We want to go after the framework tenders from state dockyards and the waterways authority's lock-gate workshops. They cut long straight edges and weld bevels in steel plate with hand torches and spend days grinding afterwards. They need a portable mains-powered carriage that runs on grooved track laid on the plate and carries an oxy-fuel torch at a steady speed up to 150 cm/min. Plan on 400 a year. They already own track with 90 degree grooves 152 mm apart, in 1.8 m lengths, and each set includes one new length. One length should give at least 1.3 m of cut.

Square cuts should land anywhere from 200 to 400 mm from the track's centre line, bevels go to 40 degrees either way, and the operator needs 30 mm of torch height adjustment during a cut. Their torches have 28 to 35 mm barrels and three hoses, but only two supply hoses reach the machine: propane at 1.5 bar, oxygen at 8. Connections are to EN 560, G1/4 for oxygen and G3/8 left-hand for fuel, with flashback arrestors to EN ISO 5175-1. It should also take a second torch with its gear, 3 kg beside the first. The tender asks for 70 N of rated drive force, 115 to 230 V, and 20 W. Pushing it back to the start by hand must be easy. Everything including the track, without hoses and cord, stays under 30 kg. Expect sparks, slag, hot plate and damp halls.

Tenders go on price, so aim for a works cost of 1,200 euro and tooling that pays back in the first year. Buyers also want wear parts they can still get in ten years. We machine, weld and assemble ourselves; around us are pressure and sand foundries, forges, plastics and rubber moulders, stampers, extruders, gear cutters, laser shops, coaters and board assemblers.

# The design

**1. What the brief loads**

The torch hangs outside the track, so tipping and wheel grip matter more than strength. The worst cases are the arm at full reach, a second torch of 3 kg (29 N), and hoses dragging behind. The track lies on the plate being cut, so every height counts from that plate.

**2. Driving on plain grooves**

A rack along the track would give positive drive, but the buyers' track has none. I drive two 83 mm steel wheels with knurled treads whose corners bite into the groove flanks. Two plain wheels run in front on a 218 mm wheelbase. The body is 403 mm long and runs between two 6 mm end stops, so an 1,800 mm length leaves 1,800 - 403 - 12 = 1,385 mm of travel.

The motor is a 24 V, 15 W unit at 3,000 rpm with a 350:1 self-locking worm, so it brakes itself. A 41:59 spur pair follows: 3,000 / 350 × 41 / 59 = 6 rpm, or 155 cm/min at the wheel. An encoder closes the speed loop, so the motor holds its speed as hose drag changes; wheel slip it cannot see. For 70 N the axle needs 70 × 0.0415 = 2.9 N m. At 26 mm/s that is 1.8 W. To keep the mains side under 20 W, the controller holds the motor to 0.65 A instead of its rated 0.8. That leaves about 12 W, enough if the gearing reaches 15% efficiency.

Grip is the limit. I estimate 78 N on the drive wheels. In a 90 degree groove at a friction of 0.4 they pull 0.4 × 78 × √2 = 44 N. The second torch hangs 158 mm ahead of the front axle and takes 29 × 158 / 218 = 21 N off the drive wheels, leaving 32 N. Estimated hose drag is 13 N. Driving the front axle would grip better, but the rear axle leaves the space between the front wheels free for the mains parts. To reach 70 N, a chain must drive knurled front wheels too, and the mains parts must move. The carriage's 21 kg then give 0.4 × 206 × √2 = 117 N.

**3. Freeing a worm that will not turn backwards**

A friction clutch with two greased faces of 40 mm mean diameter would need 2.9 / (2 × 0.1 × 0.02) = 725 N of spring force, too much for a small hand knob. Instead the 59-tooth gear slides on its key. An 8 N spring holds it in mesh, and a knob with a fork moves it 12.4 mm, where 8.5 mm already clears the pinion. Pointed tooth ends let it pick up again. With the gear out, its spring pushes back with 14 N × 36 mm = 0.5 N m; the knob's sprung ball holds about 0.8 N m.

**4. Reaching out without tipping**

The cross arm is a 25 mm aluminium bar, 580 mm long, through two bronze bushes in the body. A 21-tooth pinion moves it 66 mm a turn and two wing screws lock it. With the heat shield on, it puts an upright torch 178 to 456 mm from the centre line.

A 1.34 kg steel weight sits on the arm's other end. With the torch at 400 mm it hangs 251 mm from the rail that the carriage would tip over. Ballast on the centre line has only 76 mm of lever, so it would take 4.4 kg to do the same, and someone has to lift that.

The overhang's own bending at full reach, with 40 N at the pivot and 376 mm of length, is 40 × 376³ / (3 × 69,000 × 16,700) = 0.6 mm. It stays constant along the cut. Aluminium is stiff enough, and a steel bar would weigh almost three times as much.

**5. Setting bevel and height**

A slit block grips the arm with one lever and a 20 mm pivot pin with another. A stop pin in an arc slot ends the tilt at 45 degrees each way, and a scale shows every 5 degrees.

Height runs on two 8 mm rods with a rack and an 18-tooth pinion over 61 mm. A self-locking screw would hold without a brake but takes many turns during a cut; the pinion moves 57 mm a turn. Disc springs therefore clamp a bronze bush with 300 N, which holds about 0.4 N m. The torch and slider need 0.2. With the second torch it is 52 N × 9 mm = 0.47 N m, so the screw is then set to 450 N and 0.6 N m.

The torch lies between a flat plate and a V strap on two studs, which suits any barrel from 28 to 35 mm; a ring clamp would need inserts.

**6. A body for 400 a year**

The body holds wheel seats, bush bores, wells and a sloped deck. A welded box would need all these bosses jigged separately. Pressure die casting would save machining, but a die at an assumed 60,000 euro adds 150 euro to each machine in the first year. The cost aim therefore settles on sand-cast A356 with nominal 7 mm walls, 1 degree of draft and 2.5 mm of machining stock on the sides. It is parted on the centre plane. Its open sides are closed by 8 mm laser-cut steel plates, which also carry the handle.

**7. Gas, heat and electricity kept apart**

No gas enters the body. A brass manifold in a side notch takes two supplies and feeds three outlets; a cross-drilling joins the two oxygen ones. Brass suits oxygen service. The supply hoses first pass two rubber jaws on a rear post, which squeeze each by 1 mm to keep their drag off the fittings. A 2 mm steel shield on the arm stands between torch and body.

Mains passes a gland, a fused terminal with filter and a two-pole switch to an encapsulated 24 V, 30 W supply. The mains switch's lead and the 24 V lead run in separate sleeves. The 24 V plug fits no other socket on the controller.

**8. Making**

- Cast and milled: body.
- Laser-cut, folded where needed: side plates, cover, panel, bracket, shield, clamp plates, straps, rails, track stops. The rails are welded to six ties and galvanised; the ties are then tapped for the stops.
- Turned: wheels, axle, pins, solid bushes, handle, counterweight.
- Turned, then hobbed or rack-milled: gears, pinions, arm, rack.
- Milled 6061, anodised: blocks, protractor, slide frame, slider.
- Moulded: rubber hose jaws.
- Bought: gearmotor, supply, switches, bearings, speed and star knobs, clamp levers, torch, valves, arrestors, fittings, screws. Bearings, keys and circlips are catalogue sizes, which serves the ten-year spares demand.

**9. Assembly and service**

1. Press dowels, idler pins and clutch bush into the body; slip in the arm bushes; fit the front wheels.
2. Fit detent, clutch shaft, knob and fork.
3. Fit the cord-side bearing housing. Pass the axle in through the opposite 52 mm bore with its gear on, which is 48.8 mm across. Fit the other housing and the wheels.
4. Bring in the motor from below and set the mesh in the bracket's slots.
5. Fit side plates, handle and arm, then the arm's pinion from above.
6. Wire panel and bottom cover on the bench, plug them together and close.
7. Add counterweight, shield, holder, hose post, torch and manifold. Set the height brake and test for leaks. Screw the stops to the track's end ties.

The bottom cover gives access to supply, fuse and motor. A blown fuse means removing its ten screws.

**10. Check against the brief**

- Speed 150 cm/min: met, 155. Steadiness under changing drag: to be tested.
- Drive force 70 N: missed. The gears bear it: 2.9 N m puts 123 N on an 8 mm wide tooth, about 50 N/mm² at its root, and C45 yields above 300. The motor reaches it if the gearing gives 15%, but the wheels slip at an estimated 44 N, or 32 N with the second torch.
- Cut length 1.3 m: met, 1.385 m between the end stops.
- Square cuts at 200 to 400 mm: met, 178 to 456.
- Bevel 40 degrees: met, 45 each way. At 40 degrees the nozzle still comes down to 7 mm above the plate; with the head leaning outward, the height knob's rim is then only about 6 mm above it. That burns hands, and the shaft's upper end is then right above the flame, so bevel gears must bring the knob up beside the torch's head. At 45 it stops at 13 mm, and the torch is then set lower in its clamp. It must be raised before it is swung upright.
- Height adjustment 30 mm: met. A square cut has 38 mm from a 5 mm stand-off upwards.
- Second torch, 3 kg: missed beyond 340 mm, and to be tested short of that with the heads leaning outward. From 340 mm the rating plate allows no added load. The second torch needs its own holder and gas supply, since the manifold's three outlets are taken. With only two supply hoses, the manifold must get three more, capped while one torch is fitted. At full reach with the head leaning out 45 degrees, I estimate that as little as 0.4 kg more tips it, and so does a resting hand. A counterweight heavy enough for a hand and 3 kg would tip it the other way with the arm drawn in, so a steel roller under the arm, just clear of the plate between track and cut, must catch the carriage.
- Barrels: met; on a 35 mm barrel the studs still give the knurled nuts 6 mm of thread. Track: met, the wheels run 152 mm apart. Hose connections: met, G1/4 for oxygen and G3/8 left-hand for fuel, to EN 560.
- Gas at 1.5 and 8 bar: not shown for the whole line. The cocks are rated for 40 bar; the ratings of hoses, fittings and the manifold's plug must be gathered before the leak test.
- Arrestors: met, one to EN ISO 5175-1 on each of the torch's three lines. Cutting oxygen flows fastest and a small arrestor would choke it, so they are ordered for the largest nozzle's flow.
- 115 to 230 V: met, the supply takes 100 to 240. 20 W: not yet certain, even with the current cap. The motor's rated 0.8 A at 24 V is already 19 W before supply losses, or 23 W with an assumed 85% supply. At 0.65 A the motor takes 15.6 W and the controller itself 0.6 W, so the mains gives 16.2 / 0.85 = 19 W. That figure and the pull left have to be measured; a supply under 81% needs a lower cap.
- Easy pushing by hand: to be tested. The clutch frees the wheels from the worm.
- Mass under 30 kg: to be checked. The model comes to an estimated 25.9 kg, and the changes still asked for here must stay within the other 4.1 kg.
- Sparks, slag and damp: sealed bearings, panel gasket, closed wells and shield serve this; to be tested. Hot plate: open. The mains supply sits on the bottom cover, 15 mm above the plate, so its temperature over a long cut must be worked out; if it gets too hot, the cover needs a heat shield underneath.
- Ten-year wear parts: served by catalogue bearings, keys and circlips. Drive wheels and solid bronze bushes also wear; they are our own turned parts. The gearmotor's brushes wear too, and its supply is not secured: its maker must commit to ten years, or the bracket must take a second make.
- 1,200 euro and tooling payback: not costed. Prices for all pieces, patterns, the rubber mould and the changes asked for here must be added up before release. Sand casting, laser-cut plates and bought units serve them.

There is no emergency stop button. The direction switch, power switch and clutch stop the travel, so the operator stays with the machine. Whether that is enough is still open: a risk assessment must show it, or the panel gets a latching stop button. To keep a lit torch from running off the track, a 6 mm steel angle is screwed to each end tie. A low block in the groove would meet a wheel, which can climb it; the angle stands 72 mm high and meets the body, and the drive wheels slip. The flame then stays on one spot until the operator shuts it off. Where lengths are laid end to end for a longer cut, the stops at the joint must be unscrewed first. The buyers' older lengths have no threads for these stops. Their ties have to be measured first, and until then the carriage can run off such a length.

Five things are not in the model that follows and are due before release: the driven front wheels with the mains parts moved, the height knob beside the torch's head, the second torch's holder and gas outlets, the roller under the arm, and a stop for older track.

design.py (build123d, millimetres) builds the pieces and their assembly, and ends with product, the parts list, where each made piece names the folder of its shop programs. Its other words: bodies: what moves as one, the first standing still; joins: how the copies of a body hold; joints: a tree, each at 0 in the pose drawn; stops: copies that meet at the end of a range; couples: gears, screws, belts and cables; followers: pushed along until they touch; springs: their two ends; cables: drawn only; order: each copy with the way it comes from, and how far; show: about six seconds of the product at work; yearly: how many are made in a year; spec: the ratings, loads, sizes and flows of such a product; drives: what moves each axis; tools: tool points with their payload. Part 1 of 4:

FILE: design.py
"""Portable oxy-fuel cutting carriage on a V-groove track, with precision torch holder, manifold and hose anchor."""
from functools import cache
from math import acos, atan2, cos, degrees, hypot, pi, radians, sin, sqrt, tan

from build123d import *


X, Y, Z = Vector(1, 0, 0), Vector(0, 1, 0), Vector(0, 0, 1)
UP = (Align.CENTER, Align.CENTER, Align.MIN)
SIDES = (1, -1)


def polar(r, angle, about=(0, 0)):
    return about[0] + r * cos(radians(angle)), about[1] + r * sin(radians(angle))


# ---- Standard sizes
GAS, GAS_WASHER, GAS_CONE = 13.16, 1.5, 2  # G1/4 to ISO 228, sealing washer to DIN 7603, depth of the sealing cone to EN 560
OXYGEN, FUEL = GAS, 16.66  # hose connections to EN 560: G1/4, and G3/8 left-hand, which is listed without its hand
GAS_FLATS = {OXYGEN: 17, FUEL: 19}
PITCH = {3: 0.5, 4: 0.7, 5: 0.8, 6: 1, 7: 0.75, 8: 1.25, 12: 0.75, 16: 1.5, GAS: 1.337, FUEL: 1.337}
CLEAR = {3: 3.4, 4: 4.5, 5: 5.5, 6: 6.6}
CAP_HEAD = {3: 5.5, 4: 7, 5: 8.5, 6: 10}
COUNTERBORE = {3: 6, 4: 8, 5: 10, 6: 11}
KEY = {3: 2.5, 4: 3, 5: 4, 6: 5, 8: 6}
CIRCLIP = {12: (11.5, 1, 14.8), 18: (17, 1.2, 22), 20: (19, 1.2, 23.6)}  # DIN 471: groove, thickness, outside
BEARINGS = {"6002": (15, 20.4, 32, 9), "6801": (12, 14.9, 21, 5)}  # bore, inner ring, outside, width
LEAD_IN, PRESS, RUNNING, DRILL_POINT = 0.4, 0.04, 0.05, 140
BUSH_PRESS, BUSHED = 0.06, 0.1  # a bush closes as it is pressed in, so its shaft is this much under
TIGHT, SNUG, END_FLOAT = 0.02, 0.01, 0.1  # dowels and bearings are bought to size, so their fits come off the seats
SHEET, SHEET_R = 2, 2
SLIDE_BUSH = (8, 10, 10)  # bore, outside and length of a wrapped, PTFE-lined bush to ISO 3547

# ---- Track: the usual 152 mm, 90 degree V-groove standard
GAUGE, TRACK_LENGTH, TRACK_END = 152, 1800, 745
RAIL_HEIGHT, RAIL_INSIDE, RAIL_OUTSIDE = 12, 22, 7
GROOVE_APEX = SHEET - SHEET_R * (sqrt(2) - 1)
TIE_WIDTH, TIE_THICK, TIE_COUNT, TIE_PITCH, TIE_HOLES = 55, 5, 6, 348, 60
TIE_LENGTH = GAUGE - 2 * RAIL_INSIDE
END_TIE = (TIE_COUNT - 1) / 2 * TIE_PITCH
END_STOP, END_STOP_TOP, END_STOP_SCREW = (48, 50, 6), 72, 14  # width, foot and thickness; high enough for the body's upright nose, and well under the handle

# ---- Wheels; the carriage's own frame has z = 0 under the wheels and y = 0 on the arm
WHEEL_D, WHEEL_WIDTH, WHEEL_CHAMFER = 83, 12, 2
TREAD_RELIEF, KNURL_DEPTH = 3, 0.4  # a drive wheel stands on the corners of its knurled tread, which bite into the groove's flanks
WHEEL_X = (GAUGE - WHEEL_WIDTH) / 2
AXLE_Z, FRONT_Y, REAR_Y = WHEEL_D / 2, 69, 287
RIDE = GROOVE_APEX + WHEEL_WIDTH / 2 - WHEEL_CHAMFER
DISC_D, DISC_THICK, DISC_SUNK = 75, 4, 1
DISC_SCREWS = [polar(21, a) for a in (45, 225)]
WELL_D, WELL_X, WELL_WALL = 89, 67, 9
IDLER_SEAT_X, IDLER_PIN_D, IDLER_GRIP = 66, 12, 14
HOUSING_X, HOUSING_PILOT, HOUSING_D, HOUSING_FLANGE, HOUSING_FLAT = 65, 52, 74, 4, 29
HOUSING_SCREWS = [polar(32, a) for a in (90, 205, 335)]

# ---- Body
WIDTH, PLATE, WALL = 170, 8, 7
HALF = WIDTH / 2 - PLATE
NOSE_Y, CREST_Y, TAIL_Y, BACK_Y, CHIN_Y = -30, 69, 283, 370, 13
FLOOR_Z, DECK_Z, WAIST_Z, TAIL_Z, HEEL_Z = 12, 137, 105, 72, 48
SLOPE, CHIN = 12.5, 40
KNEE_Y = CREST_Y + (DECK_Z - WAIST_Z) / tan(radians(SLOPE))
DRAFT, STOCK = 1, 2.5
HANDLE_D, HANDLE_AT, CHEEK_R = 28, (380, 113), 14.5
PLATE_SCREWS = [(-23.5, 70), (55, 130.5), (288, 96), (363.5, 37), (167, 18.5)]
PLATE_DOWEL = (363.5, 56)
ROD_HOLES = [(REAR_Y + s * 31, 83) for s in SIDES]  # for the circle-cutting rod
GUIDE_HOLES = [(44, 26), (105, 26)]  # for a guide roller's pins
GLAND_AT = (96, 105)
RATING_AT, RATING_SIZE, RATING_THICK, RATING_PIN = (344, 93), (52, 32), 0.5, (2, 5)
RATING_PINS = [(s * 22, k * 11) for s in SIDES for k in SIDES]
HATCH_WIDTH, HATCH_Y, GEAR_WAY, FORK_WAY = 82, (38, 342), 46, 70
COVER_WIDTH, COVER_END, COVER_LIP, COVER_SCREW_X, LIP_SCREW = 124, 366, 30, 47, 20
COVER_SCREWS = [(s * COVER_SCREW_X, y) for y in (32, 135, 200, 351) for s in SIDES]

# ---- Control panel, in its own frame on the slope
PANEL_X, PANEL_Y, PANEL_SIZE, PANEL_R = 10, 133, (116, 120), 4
PANEL_SCREWS = [(s * 53.5, k * 55.5) for s in SIDES for k in (-1, 0, 1)]
PANEL_SEAT, GASKET, GASKET_SET, OVERLAY = -1.5, 1.5, 1.2, 0.5
PANEL_UNDER = PANEL_SEAT + GASKET_SET
PANEL_TOP = PANEL_UNDER + SHEET + OVERLAY
OPENING, OPENING_AT = (92, 109), (0, -1.5)
DISPLAY_AT, DISPLAY_SIZE = (0, -45), (36, 16)
WINDOW_LAP, WINDOW_THICK, WINDOW_CORNER, WINDOW_PLAY = 4, 1, 3, 0.15  # the window lies on a ledge of the panel, under the overlay
SPEED_AT, DIRECTION_AT, POWER_AT = (0, -15), (33, 36), (-29, 36)
BOARD_SIZE, BOARD_AT, BOARD_THICK, STANDOFF = (86, 68), (0, -20), 1.6, 16
BOARD_SCREWS = [(s * 38, y) for s in SIDES for y in (-49, 9)]
BOARD_PLUGS = {"supply": (-24, 8), "motor": (-11, 8), "encoder": (5, 8), "direction": (22, 8), "speed": (27, -14)}
SUPPLY_PITCH = 3.96  # the 24 V lead ends in a latching JST VH plug and all others in JST XH, so it fits its own socket only
BOARD_UNDER = PANEL_UNDER + SHEET - STANDOFF - BOARD_THICK
SUPPLY_AT, SUPPLY_SIZE = (-19, 155), (39.5, 91, 28.5)
FILTER_AT, FILTER_SIZE = (20, 70), (28, 40, 20)
TERMINAL_AT, TERMINAL_SIZE = (-22, 66), (30, 36, 22)
CORD_PLUG, SWITCH_PLUG, PLUG_DEPTH, PLUG_NOSE, PLUG_Y = (16, 14), (24, 16), 9, 8, 11  # width and height of the terminal's two plugs
SADDLES, SADDLE_RISE, LEAD_D = [(-30, 101), (-3, 101)], 33, 7  # for the mains switch's lead and the 24 V lead
EARTH_AT, PANEL_EARTH, UNIT_INSET = (30, 98), (5, 44), 7
BODY_EARTH, EARTH_POCKET = (49, PLATE_SCREWS[4][0], FLOOR_Z + 4.5), (24, 11)  # in the rib of a side plate's screw

# ---- Travel drive: 3000 rpm / 350 x 41 / 59 = 6 rpm, 155 cm/min. The clutch slides the axle's gear out of mesh; it picks up at every tooth.
DRIVE_MODULE, PINION_TEETH, GEAR_TEETH, GEAR_WIDTH, GEAR_X, BACKLASH = 0.8, 41, 59, 8, -21, 0.1
GEAR_SHOULDER, GEAR_HUB, GEAR_POINTS, GEAR_STROKE = (38, 15), (27, 9), 1.1, 13
MOTOR_Y = REAR_Y - DRIVE_MODULE * (PINION_TEETH + GEAR_TEETH) / 2
MOTOR_X, GEARBOX, GEARBOX_UNDER, WORM_RISE = 4, (34, 50, 53), 20, 14
MOTOR_D, MOTOR_NECK, MOTOR_LENGTH, ENCODER_LENGTH, OUTPUT_D, OUTPUT_LENGTH, OUTPUT_FLAT = 38, 9, 72, 16, 10, 28, 4
MOTOR_SCREWS = [(s * 18, z) for s in SIDES for z in (-11, 25)]
PINION_HUB, PINION_LENGTH = 22, 18
BRACKET_THICK, BRACKET_Z, BRACKET_END, BRACKET_Y, BRACKET_TOP = 3, 17.5, 56, (214, 258), 74
BRACKET_SCREWS = [(49, y) for y in (223, 249)]
AXLE_D, AXLE_COLLAR, AXLE_END, KEY_W, KEY_DEPTH = 18, 22, 80.5, 5, 3
KEY_PLAY = 0.06  # a sliding hub's keyway is D10 to DIN 6885
GEAR_SPRING = dict(wire=1.3, outer=21.6, active_coils=7, free_length=46, fitted_length=30)  # 8 N in mesh and 14 N out of it
GEAR_END, GEAR_STOP = GEAR_X + GEAR_WIDTH, GEAR_X - GEAR_SHOULDER[1] - GEAR_HUB[1]
COLLAR_X = GEAR_END + GEAR_SPRING["fitted_length"]
AXLE_KEYS = [(WHEEL_X + 4.5, 10), (-WHEEL_X - 4.5, 10), (GEAR_END - 15, 28)]  # middle and length

# ---- Clutch: the fin points along the track when it is in
CLUTCH_AT, CLUTCH_D, CLUTCH_BASE, FIN_SIZE, FIN_ANGLE, CLUTCH_SWING = (-33, 250), 58, 9, (50, 8, 28), 90, 20
CLUTCH_SEAT_Z = WAIST_Z - 0.5
CLUTCH_MARKS, MARK_D = [polar(41, a, CLUTCH_AT) for a in (270, 245)], 15  # sunk fields for the signs "in" and "out"
SHAFT_D, BUSH_D, BUSH_LENGTH, FLANGE_D, FLANGE_THICK = 12, 16, 16, 26, 3
CLUTCH_FLANGE, CLUTCH_SCREWS = (26, 4), [(0, s * 8.5) for s in SIDES]
LEVER_THICK, LEVER_HUB, LEVER_BACK, LEVER_JAW, SQUARE, SQUARE_LEAD, SHIFT_PIN = 12, (7, 10), (7.5, 15.5), (20, 28), 8, 0.8, (6, 14)
LEVER_REACH, LEVER_ANGLE = REAR_Y - CLUTCH_AT[1], 90 + CLUTCH_SWING / 2
LEVER_TOP = CLUTCH_SEAT_Z - FLANGE_THICK - BUSH_LENGTH - 0.2
LEVER_UNDER = LEVER_TOP - LEVER_HUB[1]
DETENT_R, DETENT_BALL, DIMPLE_D, STOP_PIN = 21, 6, 4.2, (4, 10)  # the ball leaves its dimple on a ramp of 44 degrees
DETENT_SPRING = dict(wire=1, outer=5.8, active_coils=6, free_length=14, fitted_length=11.4)
BALL_Z = WAIST_Z - sqrt(DETENT_BALL**2 - DIMPLE_D**2) / 2
BALL_SEAT = BALL_Z - sqrt(DETENT_BALL**2 - (DETENT_SPRING["outer"] - 2 * DETENT_SPRING["wire"])**2) / 2
DETENT_FLOOR = BALL_SEAT - DETENT_SPRING["fitted_length"]

# ---- Cross arm
ARM_D, ARM_LENGTH, ARM_Z, ARM_PLAY = 25, 580, 110, 0.15
RACK_MODULE, ARM_PINION_TEETH, ARM_GAPS = 1, 21, (-85, 87)  # the teeth run out under the counterweight, so that the arm can be cranked right out
ARM_PITCH_LINE = ARM_D / 2 - RACK_MODULE
KNOB_Y = ARM_PITCH_LINE + RACK_MODULE * ARM_PINION_TEETH / 2
ARM_KEY, ARM_SLOT_DEPTH = (6, 6, 14), 3
ARM_BUSH_D, ARM_BUSH_LENGTH, ARM_BUSH_FLANGE, ARM_BUSH_PLAY = 32, 25, (48, 3), 0.03
BUSH_DOWEL, BUSH_DOWEL_R = (4, 8), 20  # clocks each bush, and with it its key and lock pad
ARM_PINION_Z, ARM_PINION_WIDTH, ARM_PINION_COLLAR, ARM_PINION_TOP, KNOB_PIN_Z = 104, 12, 17, 168, 154
PINION_BUSH_D, PINION_BUSH_LENGTH, PINION_BUSH_GRIP, PINION_BOSS = 24, 19, 10, 14  # the pinion passes its bush's seat
PINION_FLANGE = 30
STAR_D, STAR_LOBES, STAR_HUB, STAR_Z = 63, 7, 24, (141.6, 167, 185)
LOCK_X, WING_SCREW = 64.5, 16
PAD_NOSE, PAD_HEAD, PAD_DROP = (5.8, 1.7), (7.5, 1.3), 0.3  # its head keeps the pad in the bush when the arm is out
PAD_LENGTH = PAD_NOSE[1] + PAD_HEAD[1]
WEIGHT_D, WEIGHT_LENGTH, WEIGHT_SOCKET, WEIGHT_SCREW = 60, 65, 24, 13

# ---- Torch holder, about its pivot: x across, z along the torch
PIVOT_X, PIVOT_DROP, TILT, TILT_LIMIT = 297, 27, 37, 45
BLOCK_SIZE, BLOCK_UNDER, BLOCK_TOP, SLIT, EAR_SCREW, TOP_SCREW = (30, 32), 30, 54, 2, 21, 6.5
ARM_END = PIVOT_X + BLOCK_SIZE[0] / 2
WEIGHT_X = ARM_END - ARM_LENGTH + WEIGHT_SOCKET
PIVOT_D, COLLAR_D, COLLAR_THICK = 20, 40, 8
COLLAR_SCREWS = [(0, s * 15) for s in SIDES]
TILT_STOP_R, TILT_STOP_ANGLE, TILT_PIN, TILT_PIN_GRIP = 25, 250, (6, 16), 9
FAN_R, FAN_LOBE, FAN_SPREAD, FAN_Y, FAN_THICK, TICKS = 76, 14, 37, -19, 10, (53, 62, 67, 5)
TICK_WIDTH, TICK_DEPTH = 1, 0.3
FRAME_HALF, FRAME_UNDER, FRAME_THICK, WINDOW_HALF, WINDOW_Z, WINDOW_R = 32, -47, 18, 23, (-39, 62), 3.5
FRAME_Y = FAN_Y - FAN_THICK
FRAME_SCREWS = [(s * 27.5, z) for s in SIDES for z in (-2, 36)]
GUIDE_D, GUIDE_X, GUIDE_Y, GUIDE_TOP, LIFT_RACK_D, LIFT_RACK_Y, LIFT_GAPS = 8, 15.5, -36, 72, 12, -39, (-6, 20)
RODS = [(GUIDE_X, GUIDE_Y), (-GUIDE_X, GUIDE_Y), (0, LIFT_RACK_Y)]
SPIGOT, SPIGOT_PLAY, SPIGOT_SINK, BUSH_SUNK = (6, 3), 0.03, 1.5, 1  # each rod stands on a spigot in the frame's lower bar, drawn down by a sunk M4 screw
RACK_DOWEL, RACK_DOWEL_GRIP, RACK_DOWELS = (3, 20), 6, [(s * 3, LIFT_RACK_Y) for s in SIDES]  # they locate and clock the rack's upper end
RACK_TOP = WINDOW_Z[1] - SPIGOT[1] - 0.5
SLIDER_Z, SLIDER_SIZE, SLIDER_Y = -10, (45, 40), (-29.5, -68)
LIFT_TEETH, LIFT_SHAFT_D, LIFT_FACE, LIFT_COLLAR, LIFT_FLAT, LIFT_SHAFT_END, LIFT_PIN_X = 18, 8, 5, (15, 1), 3, 52, 43
LIFT_BUSH_D, LIFT_BUSH_LENGTH, LIFT_CHAMBER = 22, 6, 20.5
# The height's brake: six disc springs in series clamp the lift bush between the pinion's collar and a keyed washer with 300 N.
# The screw in the shaft's end sets it, up to 450 N; 0.2 of wear costs an eighth of it
DRAG_WASHER, DRAG_DISCS, DRAG_DISC, DRAG_STACK, DRAG_TAKE_UP, THRUST_WASHER = (20, 2), 6, (8.2, 16, 0.6), 5, 1, (8.4, 16, 1.6)
DRAG_PRELOAD = 0.2  # the stack is 6.3 high when free; it is drawn as one piece, into the keyed washer
LIFT_BUSH_X = -LIFT_FACE - LIFT_COLLAR[1] - LIFT_BUSH_LENGTH
DRAG_X = LIFT_BUSH_X - DRAG_WASHER[1] - DRAG_STACK
LIFT_SHAFT_START = DRAG_X - THRUST_WASHER[2] + DRAG_TAKE_UP
LIFT_PITCH_LINE = LIFT_RACK_D / 2 - RACK_MODULE
LIFT_Y = LIFT_RACK_Y - LIFT_PITCH_LINE - RACK_MODULE * LIFT_TEETH / 2
LIFT_KNOB_D, LIFT_KNOB_X, LIFT_NECK, FLUTES, FLUTE_D = 38, (34, 62, 84), 16, 10, 6
CLAMP_SIZE, CLAMP_CORNER, CLAMP_THICK, STRAP_THICK, STRAP_R, STUD_X, STUD_LENGTH = (110, 50), 14, 5, 4, 7.5, 40, 35
TORCH_D = 32  # the clamp takes machine torches of 28 to 35
TORCH_Y = SLIDER_Y[1] - CLAMP_THICK - TORCH_D / 2
BARREL_Z, NOZZLE_Z, HEAD_AT, PORT_LEAN, PORT_R = (-39, 58, 91), (-70, -84, -97), (6, 136), 14, 16.5
PORTS = [(-132, -60), (-12, -20), (108, 25)]  # each valve's place round the head, and where its knob points
TORCH_SCREWS = [(15, -105, 64), (24.5, -128, 124), (22.5, -128, 113)]  # radius, angle and height of the sunk screws in barrel and head
VALVE_STEM, VALVE_NUT, ARRESTOR_NUT, HOSE_D, HOSE_TAIL = 52, 68, 50, 13, 34

# ---- Heat shield, manifold and hose anchor
SHIELD_X, SHIELD_Y, SHIELD_UNDER, WING_TOP, WING_END, LIP_END, CLIP_X, CLIP_WIDTH, CLIP_THICK = 101, (-115, 47), 2, 80, 160, 28, 87, 20, 1.5
SHIELD_TOP = ARM_Z - ARM_D / 2 - CLIP_THICK
SHIELD_RIVETS = [(CLIP_X + 5, s * 21) for s in SIDES]
NOTCH_X, NOTCH_Y, NOTCH_LENGTH, NOTCH_DEPTH, NOTCH_R = -50, 165, 66, 40, 6.5
MANIFOLD_SIZE, PORT_PITCH, OUTLET_X, INLET_Z, PASSAGE = (35, 64, 39), 21, -14, -25, 6
MANIFOLD_SCREWS = [(s * 7, -32) for s in SIDES]
GALLERY_PLUG = (6, 6.5)
COCK_STEM, COCK_NUT, UNION_NUT, SWIVEL_NUT = 31, 52, 8, 13
POST_D, POST_AT, POST_Z, ANCHOR_Z, ANCHOR_TOP = 22, (-101, 387), (20, 272), 224, 50
POST_BORE = 25.4 * 7 / 8  # leaves room for the post's powder coat
FOOT_Y, FOOT_Z, POST_SCREW = (336, 408), (16, 46), (402, 32)
FOOT_SCREWS, FOOT_DRAIN = [(345, 26), (351, 38)], 18
GUARD_LENGTH, GUARD_LIP, GUARD_SQUEEZE, GUARD_GROOVE, GUARD_HOSE_X = 60, 2, 0.2, HOSE_D - 1, 7.5


# ---- Features that many pieces share
hole_table = []  # every hole made by the functions below, for the machines' programs


def facing(at, way, x_dir=None):
    return Location(Plane(at, x_dir=x_dir, z_dir=way))


def outline(corners, plane=Plane.XY):
    """A sketch through corners (x, y) or (x, y, radius)."""
    with BuildSketch() as sketch:
        points = [c[:2] for c in corners]
        area = sum(a[0] * b[1] - a[1] * b[0] for a, b in zip(points, points[1:] + points[:1]))
        Polygon(*(points if area > 0 else points[::-1]), align=None)
        for corner in corners:
            if len(corner) > 2:
                fillet(sketch.vertices().sort_by_distance((*corner[:2], 0))[0], corner[2])
    return plane * sketch.sketch


def folded(line, thick, radius, plane):
    """The section of a sheet that is bent along this middle line."""
    points = [Vector(*p) for p in line]
    normals = [Z.cross(b - a).normalized() for a, b in zip(points, points[1:])]
    faces = []
    for side in SIDES:
        face = [tuple(points[0] + normals[0] * side * thick / 2)[:2]]
        for p, a, b in zip(points[1:], normals, normals[1:]):
            corner = p + (a + b) * (side * thick / 2 / (1 + a.dot(b)))
            face.append((corner.X, corner.Y, radius if a.cross(b).Z * side > 0 else radius + thick))
        faces.append(face + [tuple(points[-1] + normals[-1] * side * thick / 2)[:2]])
    return outline(faces[0] + faces[1][::-1], plane)


def turned(profile, mode=Mode.ADD):
    """Revolves (radius, z) corners about z."""
    revolve(outline(profile, Plane.XZ), Axis.Z, mode=mode)


def steps(*lengths, edge=LEAD_IN):
    """The corners of a shaft or bore of (diameter, from, to), with its outside edges chamfered."""
    corners = []
    for k, (d, start, end) in enumerate(lengths):
        r = d / 2
        corners += [(r - edge, start), (r, start + edge)] if k == 0 or d - lengths[k - 1][0] > 4 * edge else [(r, start)]
        corners += [(r, end - edge), (r - edge, end)] if k == len(lengths) - 1 or d - lengths[k + 1][0] > 4 * edge else [(r, end)]
    return corners


def shaft(*lengths, edge=LEAD_IN):
    turned([(0, lengths[0][1]), *steps(*lengths, edge=edge), (0, lengths[-1][2])])


def bored(d, start, end):
    """A through bore along z with a lead-in at each end."""
    r = d / 2
    turned([(0, start), (r + LEAD_IN, start), (r, start + LEAD_IN), (r, end - LEAD_IN), (r + LEAD_IN, end), (0, end)], Mode.SUBTRACT)


def hexagon(flats, start, end):
    """A hexagon along z with chamfered corners."""
    with BuildPart(mode=Mode.PRIVATE) as nut:
        with BuildSketch(Plane.XY.offset(start)):
            RegularPolygon(flats / 2, 6, major_radius=False)
        extrude(amount=end - start)
        r = flats * 0.49
        turned([(0, start), (r, start), (r * 1.3, start + r * 0.17), (r * 1.3, end - r * 0.17), (r, end), (0, end)], Mode.INTERSECT)
    add(nut.part)


def hole(kind, d, depth, places, along, profile, **more):
    with BuildPart(mode=Mode.PRIVATE) as tool:
        turned([(0, -3), (profile[0][0], -3), *profile])
    with Locations(*[facing(at, along) for at in places]):
        add(tool.part, mode=Mode.SUBTRACT)
    hole_table.extend(dict(kind=kind, d=d, depth=depth, at=Vector(at), along=Vector(along), **more) for at in places)


def point(d, depth, through):
    return [(d / 2, depth), (0, depth + (0 if through else d / 2 / tan(radians(DRILL_POINT / 2))))]


def core(thread):
    return round((thread - PITCH[thread]) * 10) / 10


def drilled(d, depth, places, along, through=True):
    hole("drill", d, depth, places, along, point(d, depth, through), through=through)


def flat_bottomed(d, depth, places, along):
    hole("flat", d, depth, places, along, point(d, depth, True), through=False)


def reamed(d, depth, places, along, through=True, mouth=LEAD_IN):
    end = point(d, depth, True) if through else [(d / 2, depth), (d / 2 - 0.1, depth), *point(d - 0.2, depth + 1, False)]
    hole("ream", d, depth, places, along, [(d / 2 + mouth, 0), (d / 2, mouth), *end], through=through, top=d + 2 * mouth)


def cross_pinned(pin, depth, at, along):
    hole("ream", pin - TIGHT, depth, [at], along, point(pin - TIGHT, depth, True), through=True, sharp=True)


def tapped(d, depth, places, along, through=False):
    end = point(d, depth, True) if through else [(d / 2, depth), (core(d) / 2, depth), *point(core(d), depth + 3 * PITCH[d], False)]
    hole("tap", d, depth, places, along, end, through=through)


def countersunk(screw, depth, places, along):
    top, d = 2.24 * screw, CLEAR[screw]
    hole("sink", d, depth, places, along, [(top / 2, 0), (d / 2, (top - d) / 2), *point(d, depth, True)], through=True, top=top)


def counterbored(screw, sunk, depth, places, along):
    drilled(CLEAR[screw], depth, places, along)
    flat_bottomed(COUNTERBORE[screw], sunk, places, along)


def gear(module, teeth):
    """Involute teeth of 20 degrees, the first one on +x."""
    pitch = module * teeth / 2
    base, root, tip = pitch * cos(radians(20)), pitch - 1.25 * module, pitch + module

    def half(r):
        angle = acos(min(base / r, 1))
        return degrees((pi * module - BACKLASH) / 4 / pitch + tan(radians(20)) - radians(20) - tan(angle) + angle)

    low = max(base, root + 0.35 * module)
    foot = half(low) + degrees(0.25 * module / root)
    with BuildLine(mode=Mode.PRIVATE) as tooth:
        for s in SIDES:
            ThreePointArc(*[polar(r, s * half(r)) for r in (low, (low + tip) / 2, tip)])
            Line(polar(low, s * half(low)), polar(root, s * foot))
        ThreePointArc(*[polar(tip, s * half(tip)) for s in (-1, 0, 1)])
        ThreePointArc(*[polar(root, a) for a in (foot, 180 / teeth, 360 / teeth - foot)])
    return Face(Wire([edge.rotate(Axis.Z, 360 * k / teeth) for k in range(teeth) for edge in tooth.edges()]))


def working_root(teeth):
    return DRIVE_MODULE * (teeth / 2 - 1)


def pointed(teeth, face):
    """Points the teeth's ends with a 90 degree groove along each gap of this face, so that they slide into mesh; a tooth lies on the face's x."""
    root, wide = working_root(teeth), GEAR_POINTS + 0.05
    with BuildPart(mode=Mode.PRIVATE) as groove:
        revolve(outline([(0, -GEAR_POINTS), (wide, 0.05), (0, 0.05)], across(root)), Axis((root, 0, 0), Z), 180)
        extrude(outline([(0, -GEAR_POINTS), (wide, 0.05), (-wide, 0.05)], across(root)), 3 * DRIVE_MODULE, dir=X)
    with Locations(face):
        with PolarLocations(0, teeth, 180 / teeth):
            add(groove.part, mode=Mode.SUBTRACT)


def rack_gaps(first, last, pitch_line, start, plane):
    """The gaps of a rack that runs along the plane's x, with gap 0 at start."""
    m, lean = RACK_MODULE, tan(radians(20))
    half = (pi * m + BACKLASH) / 4
    corners = [(start + k * pi * m + s * (half + h * m * lean), pitch_line + h * m) for k in range(first, last + 1) for s, h in ((-1, 1.2), (-1, -1.25), (1, -1.25), (1, 1.2))]
    return outline([*corners, (corners[-1][0], pitch_line + 2 * m), (corners[0][0], pitch_line + 2 * m)], plane)


def keyway_root(bore):
    return bore / 2 + KEY_W - KEY_DEPTH + 0.3  # DIN 6885


def keyway(bore, start, end, play=0):
    with Locations((0, 0, start)):
        Box(keyway_root(bore), KEY_W + play, end - start, align=(Align.MIN, Align.CENTER, Align.MIN), mode=Mode.SUBTRACT)


def across(x):
    return Plane.YZ.offset(x)


def on_slope(x, y):
    return Pos(x, y, DECK_Z - (y - CREST_Y) * tan(radians(SLOPE))) * Rot(-SLOPE, 0, 0)


def spot(place, *at):
    return (place * Pos(*at)).position


def way(place, *direction):
    return spot(place, *direction) - place.position


ON_PANEL, ON_NOTCH = on_slope(PANEL_X, PANEL_Y), on_slope(NOTCH_X, NOTCH_Y)
ON_CHIN = Pos(0, CHIN_Y, FLOOR_Z) * Rot(-CHIN, 0, 0)
ON_CHEEK = facing((-WIDTH / 2, *RATING_AT), -X, -Y)
SLOPE_UP, CHIN_UP = way(ON_PANEL, 0, 0, 1), way(ON_CHIN, 0, 0, 1)


# ---- Track
RAIL_APEX = GROOVE_APEX - SHEET / sqrt(2)
RAIL_LINE = [(SHEET / 2 - RAIL_INSIDE, 0), (SHEET / 2 - RAIL_INSIDE, RAIL_HEIGHT - SHEET / 2), (RAIL_APEX - RAIL_HEIGHT + SHEET / 2, RAIL_HEIGHT - SHEET / 2),
             (0, RAIL_APEX), (RAIL_OUTSIDE + 1, RAIL_APEX + RAIL_OUTSIDE + 1)]


def make_rail():
    with BuildPart() as part:
        extrude(folded(RAIL_LINE, SHEET, SHEET_R, Plane.XZ), TRACK_LENGTH / 2, both=True)
    return part.part


def make_tie():
    with BuildPart() as part:
        Box(TIE_LENGTH, TIE_WIDTH, TIE_THICK, align=UP)
        countersunk(5, TIE_THICK, [(s * TIE_HOLES / 2, 0, TIE_THICK) for s in SIDES], -Z)  # for magnetic or vacuum feet
        tapped(4, TIE_THICK, [(s * END_STOP_SCREW, 0, TIE_THICK) for s in SIDES], -Z, through=True)  # for a track stop
    return part.part


def make_track_stop():
    """Stands on the end tie, about the track's middle."""
    width, foot, thick = END_STOP
    end, middle = TRACK_LENGTH / 2, TIE_THICK + thick / 2
    with BuildPart() as part:
        extrude(folded([(end - foot, middle), (end - thick / 2, middle), (end - thick / 2, END_STOP_TOP)], thick, thick, across(-width / 2)), width, dir=X)
        fillet(part.edges().filter_by(Axis.Y).group_by(Axis.Z)[-1], 8)
        countersunk(4, thick, [(s * END_STOP_SCREW, END_TIE, TIE_THICK + thick) for s in SIDES], -Z)
    return part.part


# ---- Body
def side_view(stock=0.0, chin_r=70):
    """The body's corners from the nose over the deck; stock lies on the floor and the chin."""
    chin_y = CHIN_Y - stock * tan(radians(CHIN / 2))
    jaw_z = FLOOR_Z - stock + (chin_y - NOSE_Y) * tan(radians(CHIN))
    return [(chin_y, FLOOR_Z - stock, chin_r), (NOSE_Y, jaw_z, 16), (NOSE_Y, DECK_Z, 10), (CREST_Y, DECK_Z, 40), (KNEE_Y, WAIST_Z, 60),
            (TAIL_Y, WAIST_Z, 30), (BACK_Y, TAIL_Z, 10), (BACK_Y, FLOOR_Z - stock, 10)]


def notch(grow=0.0):
    """The manifold's notch, on the plane of its back wall."""
    with BuildSketch(Plane(ON_NOTCH * Plane.YZ.location)) as sketch:
        with Locations((0, -NOTCH_DEPTH - grow)):
            RectangleRounded(NOTCH_LENGTH + 2 * grow, 2 * NOTCH_DEPTH, NOTCH_R + grow, align=(Align.CENTER, Align.MIN))
    return sketch.sketch


@cache
def body_outside():
    """The casting's outside: parted on the centre plane, with draft both ways and machining stock."""
    with BuildPart() as well:
        turned([(0, 0), (WELL_D / 2, 0, 3), (WELL_D / 2 + 20 * tan(radians(2)), 20), (0, 20)])
    with BuildPart() as part:
        with BuildSketch(Plane.YZ):
            add(outline(side_view(2)))
            offset(amount=HALF * tan(radians(DRAFT)))
        extrude(amount=HALF + STOCK, taper=DRAFT)
        mirror(about=Plane.YZ)
        for s in SIDES:
            with Locations(*[facing((s * WELL_X, y, AXLE_Z), X * s) for y in (FRONT_Y, REAR_Y)]):
                add(well.part, mode=Mode.SUBTRACT)
        extrude(Pos(-2, 0, 0) * notch(-3), 30, dir=-X, taper=-2, mode=Mode.SUBTRACT)
    return part.part


@cache
def body_room():
    """What the core forms: the inside, the two hatches and the cored bores."""
    reach, ring = HALF + STOCK, WELL_D / 2 + WALL + 0.5
    with BuildPart() as part:
        with BuildSketch(Plane.YZ) as room:
            add(outline(side_view()))
            offset(amount=-WALL)
            smooth = room.vertices()
            with Locations(*PLATE_SCREWS, PLATE_DOWEL):  # ribs for the side plates' screws
                Circle(6, mode=Mode.SUBTRACT)
            fillet([v for v in room.vertices() if min(v.distance_to(u) for u in smooth) > 0.01], 3)
        extrude(amount=reach, both=True)
        for s in SIDES:
            with BuildSketch(across(s * reach)):  # walls of the wheel wells
                with Locations((FRONT_Y, AXLE_Z), (REAR_Y, AXLE_Z)):
                    Circle(ring)
                    Rectangle(2 * ring, AXLE_Z, align=(Align.CENTER, Align.MAX))
                with Locations((REAR_Y + 8, WAIST_Z - 10)):
                    Rectangle(60, 40)
            extrude(amount=-s * (reach - WELL_X + WELL_WALL), mode=Mode.SUBTRACT)
            with BuildSketch(across(s * (WELL_X - WELL_WALL))):  # boss for the idler's pin
                with Locations((FRONT_Y, AXLE_Z)):
                    Circle(IDLER_PIN_D + 1)
            extrude(amount=s * (IDLER_SEAT_X - IDLER_GRIP - WELL_X + WELL_WALL), mode=Mode.SUBTRACT)
            with BuildSketch(across(s * reach)):  # boss for the arm's bush
                with Locations((-10, ARM_Z + 10)):
                    RectangleRounded(ARM_BUSH_D + 34, ARM_BUSH_D + 34, ARM_BUSH_D / 2 + WALL)
            extrude(amount=-s * (ARM_BUSH_LENGTH + STOCK), mode=Mode.SUBTRACT)
            with BuildSketch(across(s * 45)):
                with Locations((0, ARM_Z)):
                    Circle(ARM_BUSH_D / 2 - STOCK)
                with Locations((REAR_Y, AXLE_Z)):
                    Circle(HOUSING_PILOT / 2 - STOCK)
            extrude(amount=s * (reach - 45))
        extrude(Pos(10, 0, 0) * notch(WALL - 1), reach + NOTCH_X + 10, dir=-X, mode=Mode.SUBTRACT)
        with BuildSketch(Plane.XY.offset(DECK_Z - PINION_BOSS)):  # boss for the arm's pinion
            with Locations((0, KNOB_Y)):
                Circle(PINION_BUSH_D / 2 + 6)
        extrude(amount=BUSH_LENGTH, mode=Mode.SUBTRACT)
        with BuildSketch(Plane.XY.offset(LEVER_TOP + STOCK)):  # boss for the clutch shaft
            with Locations(CLUTCH_AT):
                Circle(BUSH_D / 2 + 6)
        extrude(amount=BUSH_LENGTH, mode=Mode.SUBTRACT)
        with BuildSketch(Plane.XY.offset(DETENT_FLOOR - 4)):  # boss for the detent
            with Locations(polar(DETENT_R, 180, CLUTCH_AT)):
                Circle(8)
        extrude(amount=BUSH_LENGTH, mode=Mode.SUBTRACT)
        with BuildSketch(Plane.XY.offset(FLOOR_Z)):  # pad for the motor bracket
            with Locations((HATCH_WIDTH / 2 + 10, sum(BRACKET_Y) / 2 - 4)):
                RectangleRounded(30, BRACKET_Y[1] - BRACKET_Y[0] + 16, 4)
        extrude(amount=BRACKET_Z + WALL - FLOOR_Z, mode=Mode.SUBTRACT)
        with BuildSketch(Plane.XY.offset(FLOOR_Z - 5)):  # hatch in the floor
            with Locations((0, sum(HATCH_Y) / 2)):
                RectangleRounded(HATCH_WIDTH, HATCH_Y[1] - HATCH_Y[0], 6)
            with Locations((0, REAR_Y + 1)):
                RectangleRounded(2 * (WELL_X - WELL_WALL), GEAR_WAY, 5)
            with Locations((0, REAR_Y + 1 + GEAR_WAY / 2)):
                RectangleRounded(WELL_X - WELL_WALL, FORK_WAY, 5, align=Align.MAX)
        extrude(amount=AXLE_Z - FLOOR_Z + 5)
        with BuildSketch(Plane(ON_PANEL).offset(-12)):  # opening under the panel
            with Locations(OPENING_AT):
                RectangleRounded(*OPENING, 5)
        extrude(amount=15)
    return part.part


def bracket_pocket():
    with BuildSketch(Plane.XY.offset(BRACKET_Z)) as sketch:
        with Locations((BRACKET_END + 2, sum(BRACKET_Y) / 2 - 2)):
            RectangleRounded(30, BRACKET_Y[1] - BRACKET_Y[0] + 9, 4.5, align=(Align.MAX, Align.CENTER))
    return sketch.sketch


def earth_pocket():
    with BuildSketch(Plane.XY.offset(BODY_EARTH[2])) as sketch:
        with Locations((BODY_EARTH[0] + EARTH_POCKET[1] / 2, BODY_EARTH[1])):
            SlotOverall(*EARTH_POCKET, align=(Align.MAX, Align.CENTER))
    return sketch.sketch


def panel_seat():
    with BuildSketch(Plane(ON_PANEL).offset(PANEL_SEAT)) as sketch:
        RectangleRounded(PANEL_SIZE[0] + 1, PANEL_SIZE[1] + 1, PANEL_R + 0.5)
    return sketch.sketch


HOUSING_SEAT, IDLER_SEAT, BUSH_SEAT, PINION_SEAT, CLUTCH_SEAT = HOUSING_D + 2, 2 * IDLER_PIN_D, FLANGE_D + 1, PINION_FLANGE + 1, CLUTCH_D + 2


def make_body():
    with BuildPart() as part:
        add(body_outside())
        add(body_room(), mode=Mode.SUBTRACT)
        split(bisect_by=Plane.XY.offset(FLOOR_Z))
        split(bisect_by=Plane(ON_CHIN))
        for s in SIDES:
            split(bisect_by=Plane((s * HALF, 0, 0), z_dir=-X * s))
            tapped(4, 10, [(s * HALF, *at) for at in PLATE_SCREWS], -X * s)
            reamed(4 - TIGHT, 6, [(s * HALF, *PLATE_DOWEL)], -X * s, through=False)
            reamed(BUSH_DOWEL[0] - TIGHT, BUSH_DOWEL[1] - ARM_BUSH_FLANGE[1], [(s * HALF, 0, ARM_Z + BUSH_DOWEL_R)], -X * s, through=False)
            with Locations(facing((s * HOUSING_X, REAR_Y, AXLE_Z), X * s)):
                Cylinder(HOUSING_SEAT / 2, 5, align=UP, mode=Mode.SUBTRACT)
            with Locations(facing((s * IDLER_SEAT_X, FRONT_Y, AXLE_Z), X * s)):
                Cylinder(IDLER_SEAT / 2, 5, align=UP, mode=Mode.SUBTRACT)
            for d, at, deep in ((HOUSING_PILOT, (s * HOUSING_X, REAR_Y, AXLE_Z), 10), (ARM_BUSH_D, (s * HALF, 0, ARM_Z), ARM_BUSH_LENGTH + 1)):
                with Locations(facing(at, -X * s)):
                    Cylinder(d / 2, deep, align=UP, mode=Mode.SUBTRACT)
                    Cone(d / 2 + LEAD_IN, d / 2, LEAD_IN, align=UP, mode=Mode.SUBTRACT)
            tapped(4, HOUSING_X - WELL_X + WELL_WALL, [(s * HOUSING_X, REAR_Y + y, AXLE_Z + z) for y, z in HOUSING_SCREWS], -X * s, through=True)
            reamed(IDLER_PIN_D, IDLER_GRIP, [(s * IDLER_SEAT_X, FRONT_Y, AXLE_Z)], -X * s)
        extrude(notch(), 30, dir=-X, mode=Mode.SUBTRACT)
        tapped(5, 10, [spot(ON_NOTCH, 0, *at) for at in MANIFOLD_SCREWS], X, through=True)
        # underside
        extrude(bracket_pocket(), 10, dir=-Z, mode=Mode.SUBTRACT)
        tapped(4, WALL, [(*at, BRACKET_Z) for at in BRACKET_SCREWS], Z, through=True)
        extrude(earth_pocket(), 10, dir=-Z, mode=Mode.SUBTRACT)
        tapped(4, WALL + 1, [BODY_EARTH, *[(*at, FLOOR_Z) for at in COVER_SCREWS]], Z, through=True)
        tapped(4, WALL + 1, [spot(ON_CHIN, s * COVER_SCREW_X, -LIP_SCREW, 0) for s in SIDES], CHIN_UP, through=True)
        # deck
        with Locations((0, KNOB_Y, DECK_Z)):
            Cylinder(PINION_SEAT / 2, 5, align=UP, mode=Mode.SUBTRACT)
        reamed(PINION_BUSH_D, PINION_BOSS, [(0, KNOB_Y, DECK_Z)], -Z)
        tapped(6, DECK_Z - ARM_Z - ARM_BUSH_D / 2 + 0.5, [(s * LOCK_X, 0, DECK_Z) for s in SIDES], -Z, through=True)
        with Locations(*[(*at, WAIST_Z) for at in CLUTCH_MARKS]):
            Cylinder(MARK_D / 2, 5, align=UP, mode=Mode.SUBTRACT)
        with Locations((*CLUTCH_AT, CLUTCH_SEAT_Z)):
            Cylinder(CLUTCH_SEAT / 2, 5, align=UP, mode=Mode.SUBTRACT)
        with Locations((*CLUTCH_AT, CLUTCH_SEAT_Z - FLANGE_THICK)):
            Cylinder(BUSH_SEAT / 2, 5, align=UP, mode=Mode.SUBTRACT)
        reamed(BUSH_D, BUSH_LENGTH, [(*CLUTCH_AT, CLUTCH_SEAT_Z - FLANGE_THICK)], -Z)
        flat_bottomed(DETENT_BALL + 0.1, CLUTCH_SEAT_Z - DETENT_FLOOR, [(*polar(DETENT_R, 180, CLUTCH_AT), CLUTCH_SEAT_Z)], -Z)
        reamed(STOP_PIN[0] - TIGHT, WALL, [(*polar(DETENT_R, 0, CLUTCH_AT), CLUTCH_SEAT_Z)], -Z)
        extrude(panel_seat(), 5, dir=SLOPE_UP, mode=Mode.SUBTRACT)
        tapped(3, WALL + 1, [spot(ON_PANEL, *at, PANEL_SEAT) for at in PANEL_SCREWS], -SLOPE_UP)
    return part.part


def tangent(start, centre, r, side):
    """Where a line from start touches a circle."""
    dy, dz = start[0] - centre[0], start[1] - centre[1]
    return polar(r, degrees(atan2(dz, dy) + side * acos(r / hypot(dy, dz))), centre)


FRONT_POCKET = WHEEL_X + WHEEL_WIDTH + 1 - HALF
PLATE_EDGE, ARCH_D, FLANGE_SEAT, ARM_WAY = 2, WHEEL_D + 4, ARM_BUSH_FLANGE[0] + 0.1, ARM_D + 1


def plate_outline(x):
    """The body's side view with a cheek that carries the handle."""
    cheek = [tangent((TAIL_Y, WAIST_Z), HANDLE_AT, CHEEK_R, -1), tangent((BACK_Y, HEEL_Z), HANDLE_AT, CHEEK_R, 1)]
    with BuildSketch(across(x)) as sketch:
        add(outline([*side_view(chin_r=20)[:5], (TAIL_Y, WAIST_Z, 30), *cheek, (BACK_Y, HEEL_Z, 20), (BACK_Y, FLOOR_Z, 5)]))
        with Locations(HANDLE_AT):
            Circle(CHEEK_R)
    return sketch.sketch


def side_plate(s):
    inner, outer = s * HALF, s * WIDTH / 2
    with BuildPart() as part:
        extrude(plate_outline(inner), PLATE, dir=X * s)
        fillet(part.faces().sort_by(Axis.X)[-1 if s > 0 else 0].edges(), PLATE_EDGE)
        with Locations(facing((inner, REAR_Y, AXLE_Z), X * s)):
            Cylinder(ARCH_D / 2, PLATE, align=UP, mode=Mode.SUBTRACT)
        with Locations(facing((inner, FRONT_Y, AXLE_Z), X * s)):
            Cylinder(ARCH_D / 2, FRONT_POCKET, align=UP, mode=Mode.SUBTRACT)
        with Locations(facing((inner, 0, ARM_Z), X * s)):
            Cylinder(FLANGE_SEAT / 2, ARM_BUSH_FLANGE[1], align=UP, mode=Mode.SUBTRACT)
            Cylinder(ARM_WAY / 2, PLATE, align=UP, mode=Mode.SUBTRACT)
        flat_bottomed(4.1, 5, [(inner, *PLATE_DOWEL)], X * s)
        counterbored(4, 4.4, PLATE, [(outer, *at) for at in PLATE_SCREWS], -X * s)
        countersunk(6, PLATE, [(outer, *HANDLE_AT)], -X * s)
        if s > 0:
            tapped(5, PLATE, [(outer, *at) for at in ROD_HOLES], -X, through=True)
            drilled(4, PLATE, [(outer, *at) for at in GUIDE_HOLES], -X)
        else:
            extrude(notch(), WIDTH / 2, dir=-X, mode=Mode.SUBTRACT)
            tapped(16, PLATE, [(outer, *GLAND_AT)], X, through=True)
            tapped(6, PLATE, [(outer, *at) for at in FOOT_SCREWS], X, through=True)
            drilled(RATING_PIN[0], PLATE, [spot(ON_CHEEK, *at, 0) for at in RATING_PINS], X)
    return part.part


def make_torch_side_plate():
    return side_plate(1)


def make_cord_side_plate():
    return side_plate(-1)


def make_rating_plate():
    """Its print gives the supply, the drawbar pull and the arm's load diagram."""
    with BuildPart() as part:
        with BuildSketch():
            RectangleRounded(*RATING_SIZE, 2)
            with Locations(*RATING_PINS):
                Circle(RATING_PIN[0] / 2 + 0.15, mode=Mode.SUBTRACT)
        extrude(amount=RATING_THICK)
    return part.part


def make_handle():
    with BuildPart() as part:
        shaft((HANDLE_D, -HALF, HALF))
        for s in SIDES:
            tapped(6, 15, [(0, 0, s * HALF)], -Z * s)
    return part.part


COVER_CORNER = (CHIN_Y - SHEET / 2 * tan(radians(CHIN / 2)), FLOOR_Z - SHEET / 2)
COVER_LINE = [(COVER_END, COVER_CORNER[1]), COVER_CORNER, polar(COVER_LIP, 180 - CHIN, COVER_CORNER)]
UNIT_SCREWS = [(at[0], at[1] + s * (size[1] / 2 - UNIT_INSET)) for at, size in ((SUPPLY_AT, SUPPLY_SIZE), (FILTER_AT, FILTER_SIZE), (TERMINAL_AT, TERMINAL_SIZE)) for s in SIDES] + SADDLES


def make_bottom_cover():
    with BuildPart() as part:
        extrude(folded(COVER_LINE, SHEET, SHEET_R, Plane.YZ), COVER_WIDTH / 2, both=True)
        drilled(CLEAR[4], SHEET, [(*at, FLOOR_Z) for at in COVER_SCREWS], -Z)
        drilled(CLEAR[4] + 0.5, SHEET, [spot(ON_CHIN, s * COVER_SCREW_X, -LIP_SCREW, 0) for s in SIDES], -CHIN_UP)
        drilled(CLEAR[3], SHEET, [(*at, FLOOR_Z) for at in UNIT_SCREWS], -Z)
        drilled(4, SHEET, [(*EARTH_AT, FLOOR_Z)], -Z)
    return part.part


# ---- Control panel
def panel_sheet(thick, *clinched):
    with BuildPart() as part:
        with BuildSketch():
            RectangleRounded(*PANEL_SIZE, PANEL_R)
            with Locations(DISPLAY_AT):
                RectangleRounded(*DISPLAY_SIZE, 2, mode=Mode.SUBTRACT)
            for d, places in ((CLEAR[3], PANEL_SCREWS), (7.2, [SPEED_AT]), (12.2, [DIRECTION_AT, POWER_AT]), *clinched):
                for at in places:
                    with Locations(at):
                        Circle(d / 2, mode=Mode.SUBTRACT)
        extrude(amount=thick)
    return part.part


def window_outline(play=0):
    with BuildSketch() as sketch:
        with Locations(DISPLAY_AT):
            RectangleRounded(*[v + 2 * (WINDOW_LAP + play) for v in DISPLAY_SIZE], WINDOW_CORNER + play)
    return sketch.sketch


def make_panel():
    with BuildPart() as part:
        add(panel_sheet(SHEET, (4.2, BOARD_SCREWS), (4, [PANEL_EARTH])))
        extrude(Pos(0, 0, SHEET) * window_outline(WINDOW_PLAY), WINDOW_THICK, dir=-Z, mode=Mode.SUBTRACT)
    return part.part


def make_overlay():
    return panel_sheet(OVERLAY)


def make_window():
    with BuildPart() as part:
        extrude(window_outline(), WINDOW_THICK)
    return part.part


def make_panel_gasket():
    with BuildPart() as part:
        with BuildSketch():
            RectangleRounded(*PANEL_SIZE, PANEL_R)
            with Locations(OPENING_AT):
                RectangleRounded(*OPENING, 5, mode=Mode.SUBTRACT)
            with Locations(*PANEL_SCREWS):
                Circle(CLEAR[3] / 2, mode=Mode.SUBTRACT)
        extrude(amount=GASKET)
    return part.part


def make_controller():
    with BuildPart() as part:
        with BuildSketch():
            with Locations(BOARD_AT):
                RectangleRounded(*BOARD_SIZE, 2)
            with Locations(*BOARD_SCREWS):
                Circle(1.6, mode=Mode.SUBTRACT)
        extrude(amount=BOARD_THICK)
    return part.part


# ---- Wheels and drive; each turned piece lies along its own z
TREAD = steps((WHEEL_D, 0, WHEEL_WIDTH), edge=WHEEL_CHAMFER)
DRIVE_TREAD = [(WHEEL_D / 2 - TREAD_RELIEF, 0), (WHEEL_D / 2, WHEEL_CHAMFER), (WHEEL_D / 2, WHEEL_WIDTH - WHEEL_CHAMFER), (WHEEL_D / 2 - TREAD_RELIEF, WHEEL_WIDTH)]
HUB_GAP = WHEEL_X - HOUSING_X - HOUSING_FLANGE
BEARING_X = HOUSING_X + HOUSING_FLANGE - BEARINGS["6002"][3]


def make_drive_wheel():
    floor = WHEEL_WIDTH - DISC_SUNK
    with BuildPart() as part:
        turned([(0, -HUB_GAP), (10, -HUB_GAP), (10, 0), *DRIVE_TREAD, (DISC_D / 2, WHEEL_WIDTH), (DISC_D / 2, floor), (0, floor)])  # the knurl is left off
        bored(BEARINGS["6002"][0], -HUB_GAP, floor)
        keyway(BEARINGS["6002"][0], -HUB_GAP, floor)
        tapped(4, floor, [(*at, floor) for at in DISC_SCREWS], -Z, through=True)
    return part.part


def make_wheel_disc():
    with BuildPart() as part:
        shaft((DISC_D - 0.1, 0, DISC_THICK), edge=0.6)
        countersunk(6, DISC_THICK, [(0, 0, DISC_THICK)], -Z)
        countersunk(4, DISC_THICK, [(*at, DISC_THICK) for at in DISC_SCREWS], -Z)
    return part.part


def make_idler_wheel():
    outside, width = BEARINGS["6801"][2] - SNUG, BEARINGS["6801"][3]
    with BuildPart() as part:
        turned([(outside / 2 + LEAD_IN, 0), *TREAD, (outside / 2 - 1, WHEEL_WIDTH), (outside / 2 - 1, 2 * width), (outside / 2, 2 * width), (outside / 2, LEAD_IN)])
    return part.part


IDLER_COLLAR = WHEEL_X - IDLER_SEAT_X
IDLER_CLIP = IDLER_COLLAR + 2 * BEARINGS["6801"][3]

def make_idler_pin():
    groove, thick, collar = CIRCLIP[IDLER_PIN_D]
    seat = IDLER_PIN_D - SNUG
    with BuildPart() as part:
        shaft((IDLER_PIN_D + PRESS, -IDLER_GRIP, 0), (collar, 0, IDLER_COLLAR), (seat, IDLER_COLLAR, IDLER_CLIP),
              (groove, IDLER_CLIP, IDLER_CLIP + thick + 0.1), (seat, IDLER_CLIP + thick + 0.1, IDLER_CLIP + 2.4))
    return part.part


def make_bearing_housing():
    outside, width = BEARINGS["6002"][2] - SNUG, BEARINGS["6002"][3]
    seat = HOUSING_FLANGE - width - END_FLOAT
    with BuildPart() as part:
        turned([(13.5, -8), *steps((HOUSING_PILOT - 2 * RUNNING, -8, 0), (HOUSING_D, 0, HOUSING_FLANGE)),
                (outside / 2 + LEAD_IN, HOUSING_FLANGE), (outside / 2, HOUSING_FLANGE - LEAD_IN), (outside / 2, seat), (13.5, seat)])
        split(bisect_by=Plane((0, -HOUSING_FLAT, 0), z_dir=Y))
        countersunk(4, HOUSING_FLANGE, [(*at, HOUSING_FLANGE) for at in HOUSING_SCREWS], -Z)
    return part.part


def axle_radius(x):
    return (BEARINGS["6002"][0] if abs(x) > BEARING_X else AXLE_D) / 2


def make_axle():
    journal, seat, body, (groove, thick, _) = BEARINGS["6002"][0] + SNUG, BEARINGS["6002"][0] - TIGHT, AXLE_D - RUNNING, CIRCLIP[AXLE_D]
    clip, hub = GEAR_STOP - thick, WHEEL_X - HUB_GAP - 0.5
    with BuildPart() as part:
        shaft((seat, -AXLE_END, -hub - 0.5), (journal, -hub, -BEARING_X), (body, -BEARING_X, clip), (groove, clip, GEAR_STOP + 0.1), (body, GEAR_STOP + 0.1, COLLAR_X),
              (AXLE_COLLAR, COLLAR_X, BEARING_X - 5), (20, BEARING_X - 5, BEARING_X), (journal, BEARING_X, hub), (seat, hub + 0.5, AXLE_END))
        for x, length in AXLE_KEYS:
            with BuildSketch(across(axle_radius(x) - KEY_DEPTH)):
                with Locations((0, x)):
                    SlotOverall(length, KEY_W, rotation=90)
            extrude(amount=KEY_W, mode=Mode.SUBTRACT)
        for s in SIDES:
            tapped(6, 14, [(0, 0, s * AXLE_END)], -Z * s)
    return part.part


def make_axle_gear():
    """Slides on its key: the spring pushes it into mesh, and the fork pushes it out by its shoulder."""
    start, shoulder = GEAR_STOP - GEAR_X, -GEAR_SHOULDER[1]
    with BuildPart() as part:
        extrude(gear(DRIVE_MODULE, GEAR_TEETH), GEAR_WIDTH, dir=Z)
        pointed(GEAR_TEETH, facing((0, 0, 0), -Z, X))
        turned([(0, start), *steps((GEAR_HUB[0], start, shoulder), (GEAR_SHOULDER[0], shoulder, 0))[:-2], (GEAR_SHOULDER[0] / 2, 0), (0, 0)])
        bored(AXLE_D, start, GEAR_WIDTH)
        keyway(AXLE_D, start, GEAR_WIDTH, KEY_PLAY)
    return part.part


def coil(wire, outer, fitted_length, **_):
    with BuildPart() as part:
        Cylinder(outer / 2, fitted_length, align=UP)
        Cylinder(outer / 2 - wire, fitted_length, align=UP, mode=Mode.SUBTRACT)
    return part.part


def make_gear_spring():
    return coil(**GEAR_SPRING)


def make_detent_spring():
    return coil(**DETENT_SPRING)


PINION_WIDTH = GEAR_WIDTH + 1
PINION_SCREW = (PINION_WIDTH + PINION_LENGTH) / 2


def make_motor_pinion():
    gap_first = Rot(0, 0, 180 / PINION_TEETH)
    with BuildPart() as part:
        extrude(gap_first * gear(DRIVE_MODULE, PINION_TEETH), PINION_WIDTH, dir=Z)
        pointed(PINION_TEETH, Pos(0, 0, PINION_WIDTH) * gap_first)
        turned([(0, PINION_WIDTH), (PINION_HUB / 2, PINION_WIDTH), *steps((PINION_HUB, PINION_WIDTH, PINION_LENGTH))[2:], (0, PINION_LENGTH)])
        bored(OUTPUT_D, 0, PINION_LENGTH)
        tapped(4, (PINION_HUB - OUTPUT_D) / 2 + 0.6, [(0, -PINION_HUB / 2, PINION_SCREW)], Y, through=True)
    return part.part


BRACKET_LINE = [(BRACKET_END, BRACKET_Z - BRACKET_THICK / 2), (MOTOR_X - BRACKET_THICK / 2, BRACKET_Z - BRACKET_THICK / 2), (MOTOR_X - BRACKET_THICK / 2, BRACKET_TOP)]
BRACKET_STEP, BRACKET_BACK, BRACKET_SLOT = BRACKET_Z + 6, MOTOR_Y + GEARBOX[1] / 2, 7.5


def make_motor_bracket():
    with BuildPart() as part:
        extrude(folded(BRACKET_LINE, BRACKET_THICK, BRACKET_THICK, Plane.XZ.offset(-BRACKET_Y[0])), BRACKET_Y[1] - BRACKET_Y[0], dir=Y)
        extrude(outline([(BRACKET_Y[1], BRACKET_STEP), (BRACKET_BACK, BRACKET_STEP), (BRACKET_BACK, BRACKET_TOP), (BRACKET_Y[1], BRACKET_TOP)], across(MOTOR_X)), BRACKET_THICK, dir=-X)
        drilled(OUTPUT_D + 6.2, BRACKET_THICK, [(MOTOR_X, MOTOR_Y, AXLE_Z)], -X)
        countersunk(4, BRACKET_THICK, [(MOTOR_X - BRACKET_THICK, MOTOR_Y + y, AXLE_Z + z) for y, z in MOTOR_SCREWS], X)
        with BuildSketch(Plane.XY.offset(BRACKET_Z)):  # slots to set the mesh
            with Locations(*BRACKET_SCREWS):
                SlotOverall(BRACKET_SLOT, CLEAR[4], rotation=90)
        extrude(amount=-BRACKET_THICK, mode=Mode.SUBTRACT)
    return part.part


# ---- Clutch control
def make_flanged_bush():
    with BuildPart() as part:
        shaft((BUSH_D + BUSH_PRESS, -BUSH_LENGTH, 0), (FLANGE_D, 0, FLANGE_THICK))
        bored(SHAFT_D, -BUSH_LENGTH, FLANGE_THICK)
    return part.part


SQUARE_TOP, SQUARE_END, SQUARE_ANGLE = LEVER_TOP - CLUTCH_SEAT_Z, LEVER_UNDER - CLUTCH_SEAT_Z + 0.3, LEVER_ANGLE - FIN_ANGLE


def make_clutch_shaft():
    with BuildPart() as part:
        with BuildSketch(Plane.XY.offset(SQUARE_END)):
            Rectangle(SQUARE - RUNNING, SQUARE - RUNNING, rotation=SQUARE_ANGLE)
        extrude(amount=SQUARE_TOP - SQUARE_END)
        chamfer(part.faces().sort_by(Axis.Z)[0].edges(), SQUARE_LEAD)
        turned([(0, SQUARE_TOP), ((SHAFT_D - BUSHED) / 2, SQUARE_TOP), *steps((SHAFT_D - BUSHED, SQUARE_TOP, 0), (CLUTCH_FLANGE[0] - RUNNING, 0, CLUTCH_FLANGE[1]))[2:], (0, CLUTCH_FLANGE[1])])
        tapped(4, 10, [(0, 0, SQUARE_END)], Z)
        tapped(3, CLUTCH_FLANGE[1], [(*at, CLUTCH_FLANGE[1]) for at in CLUTCH_SCREWS], -Z, through=True)
    return part.part
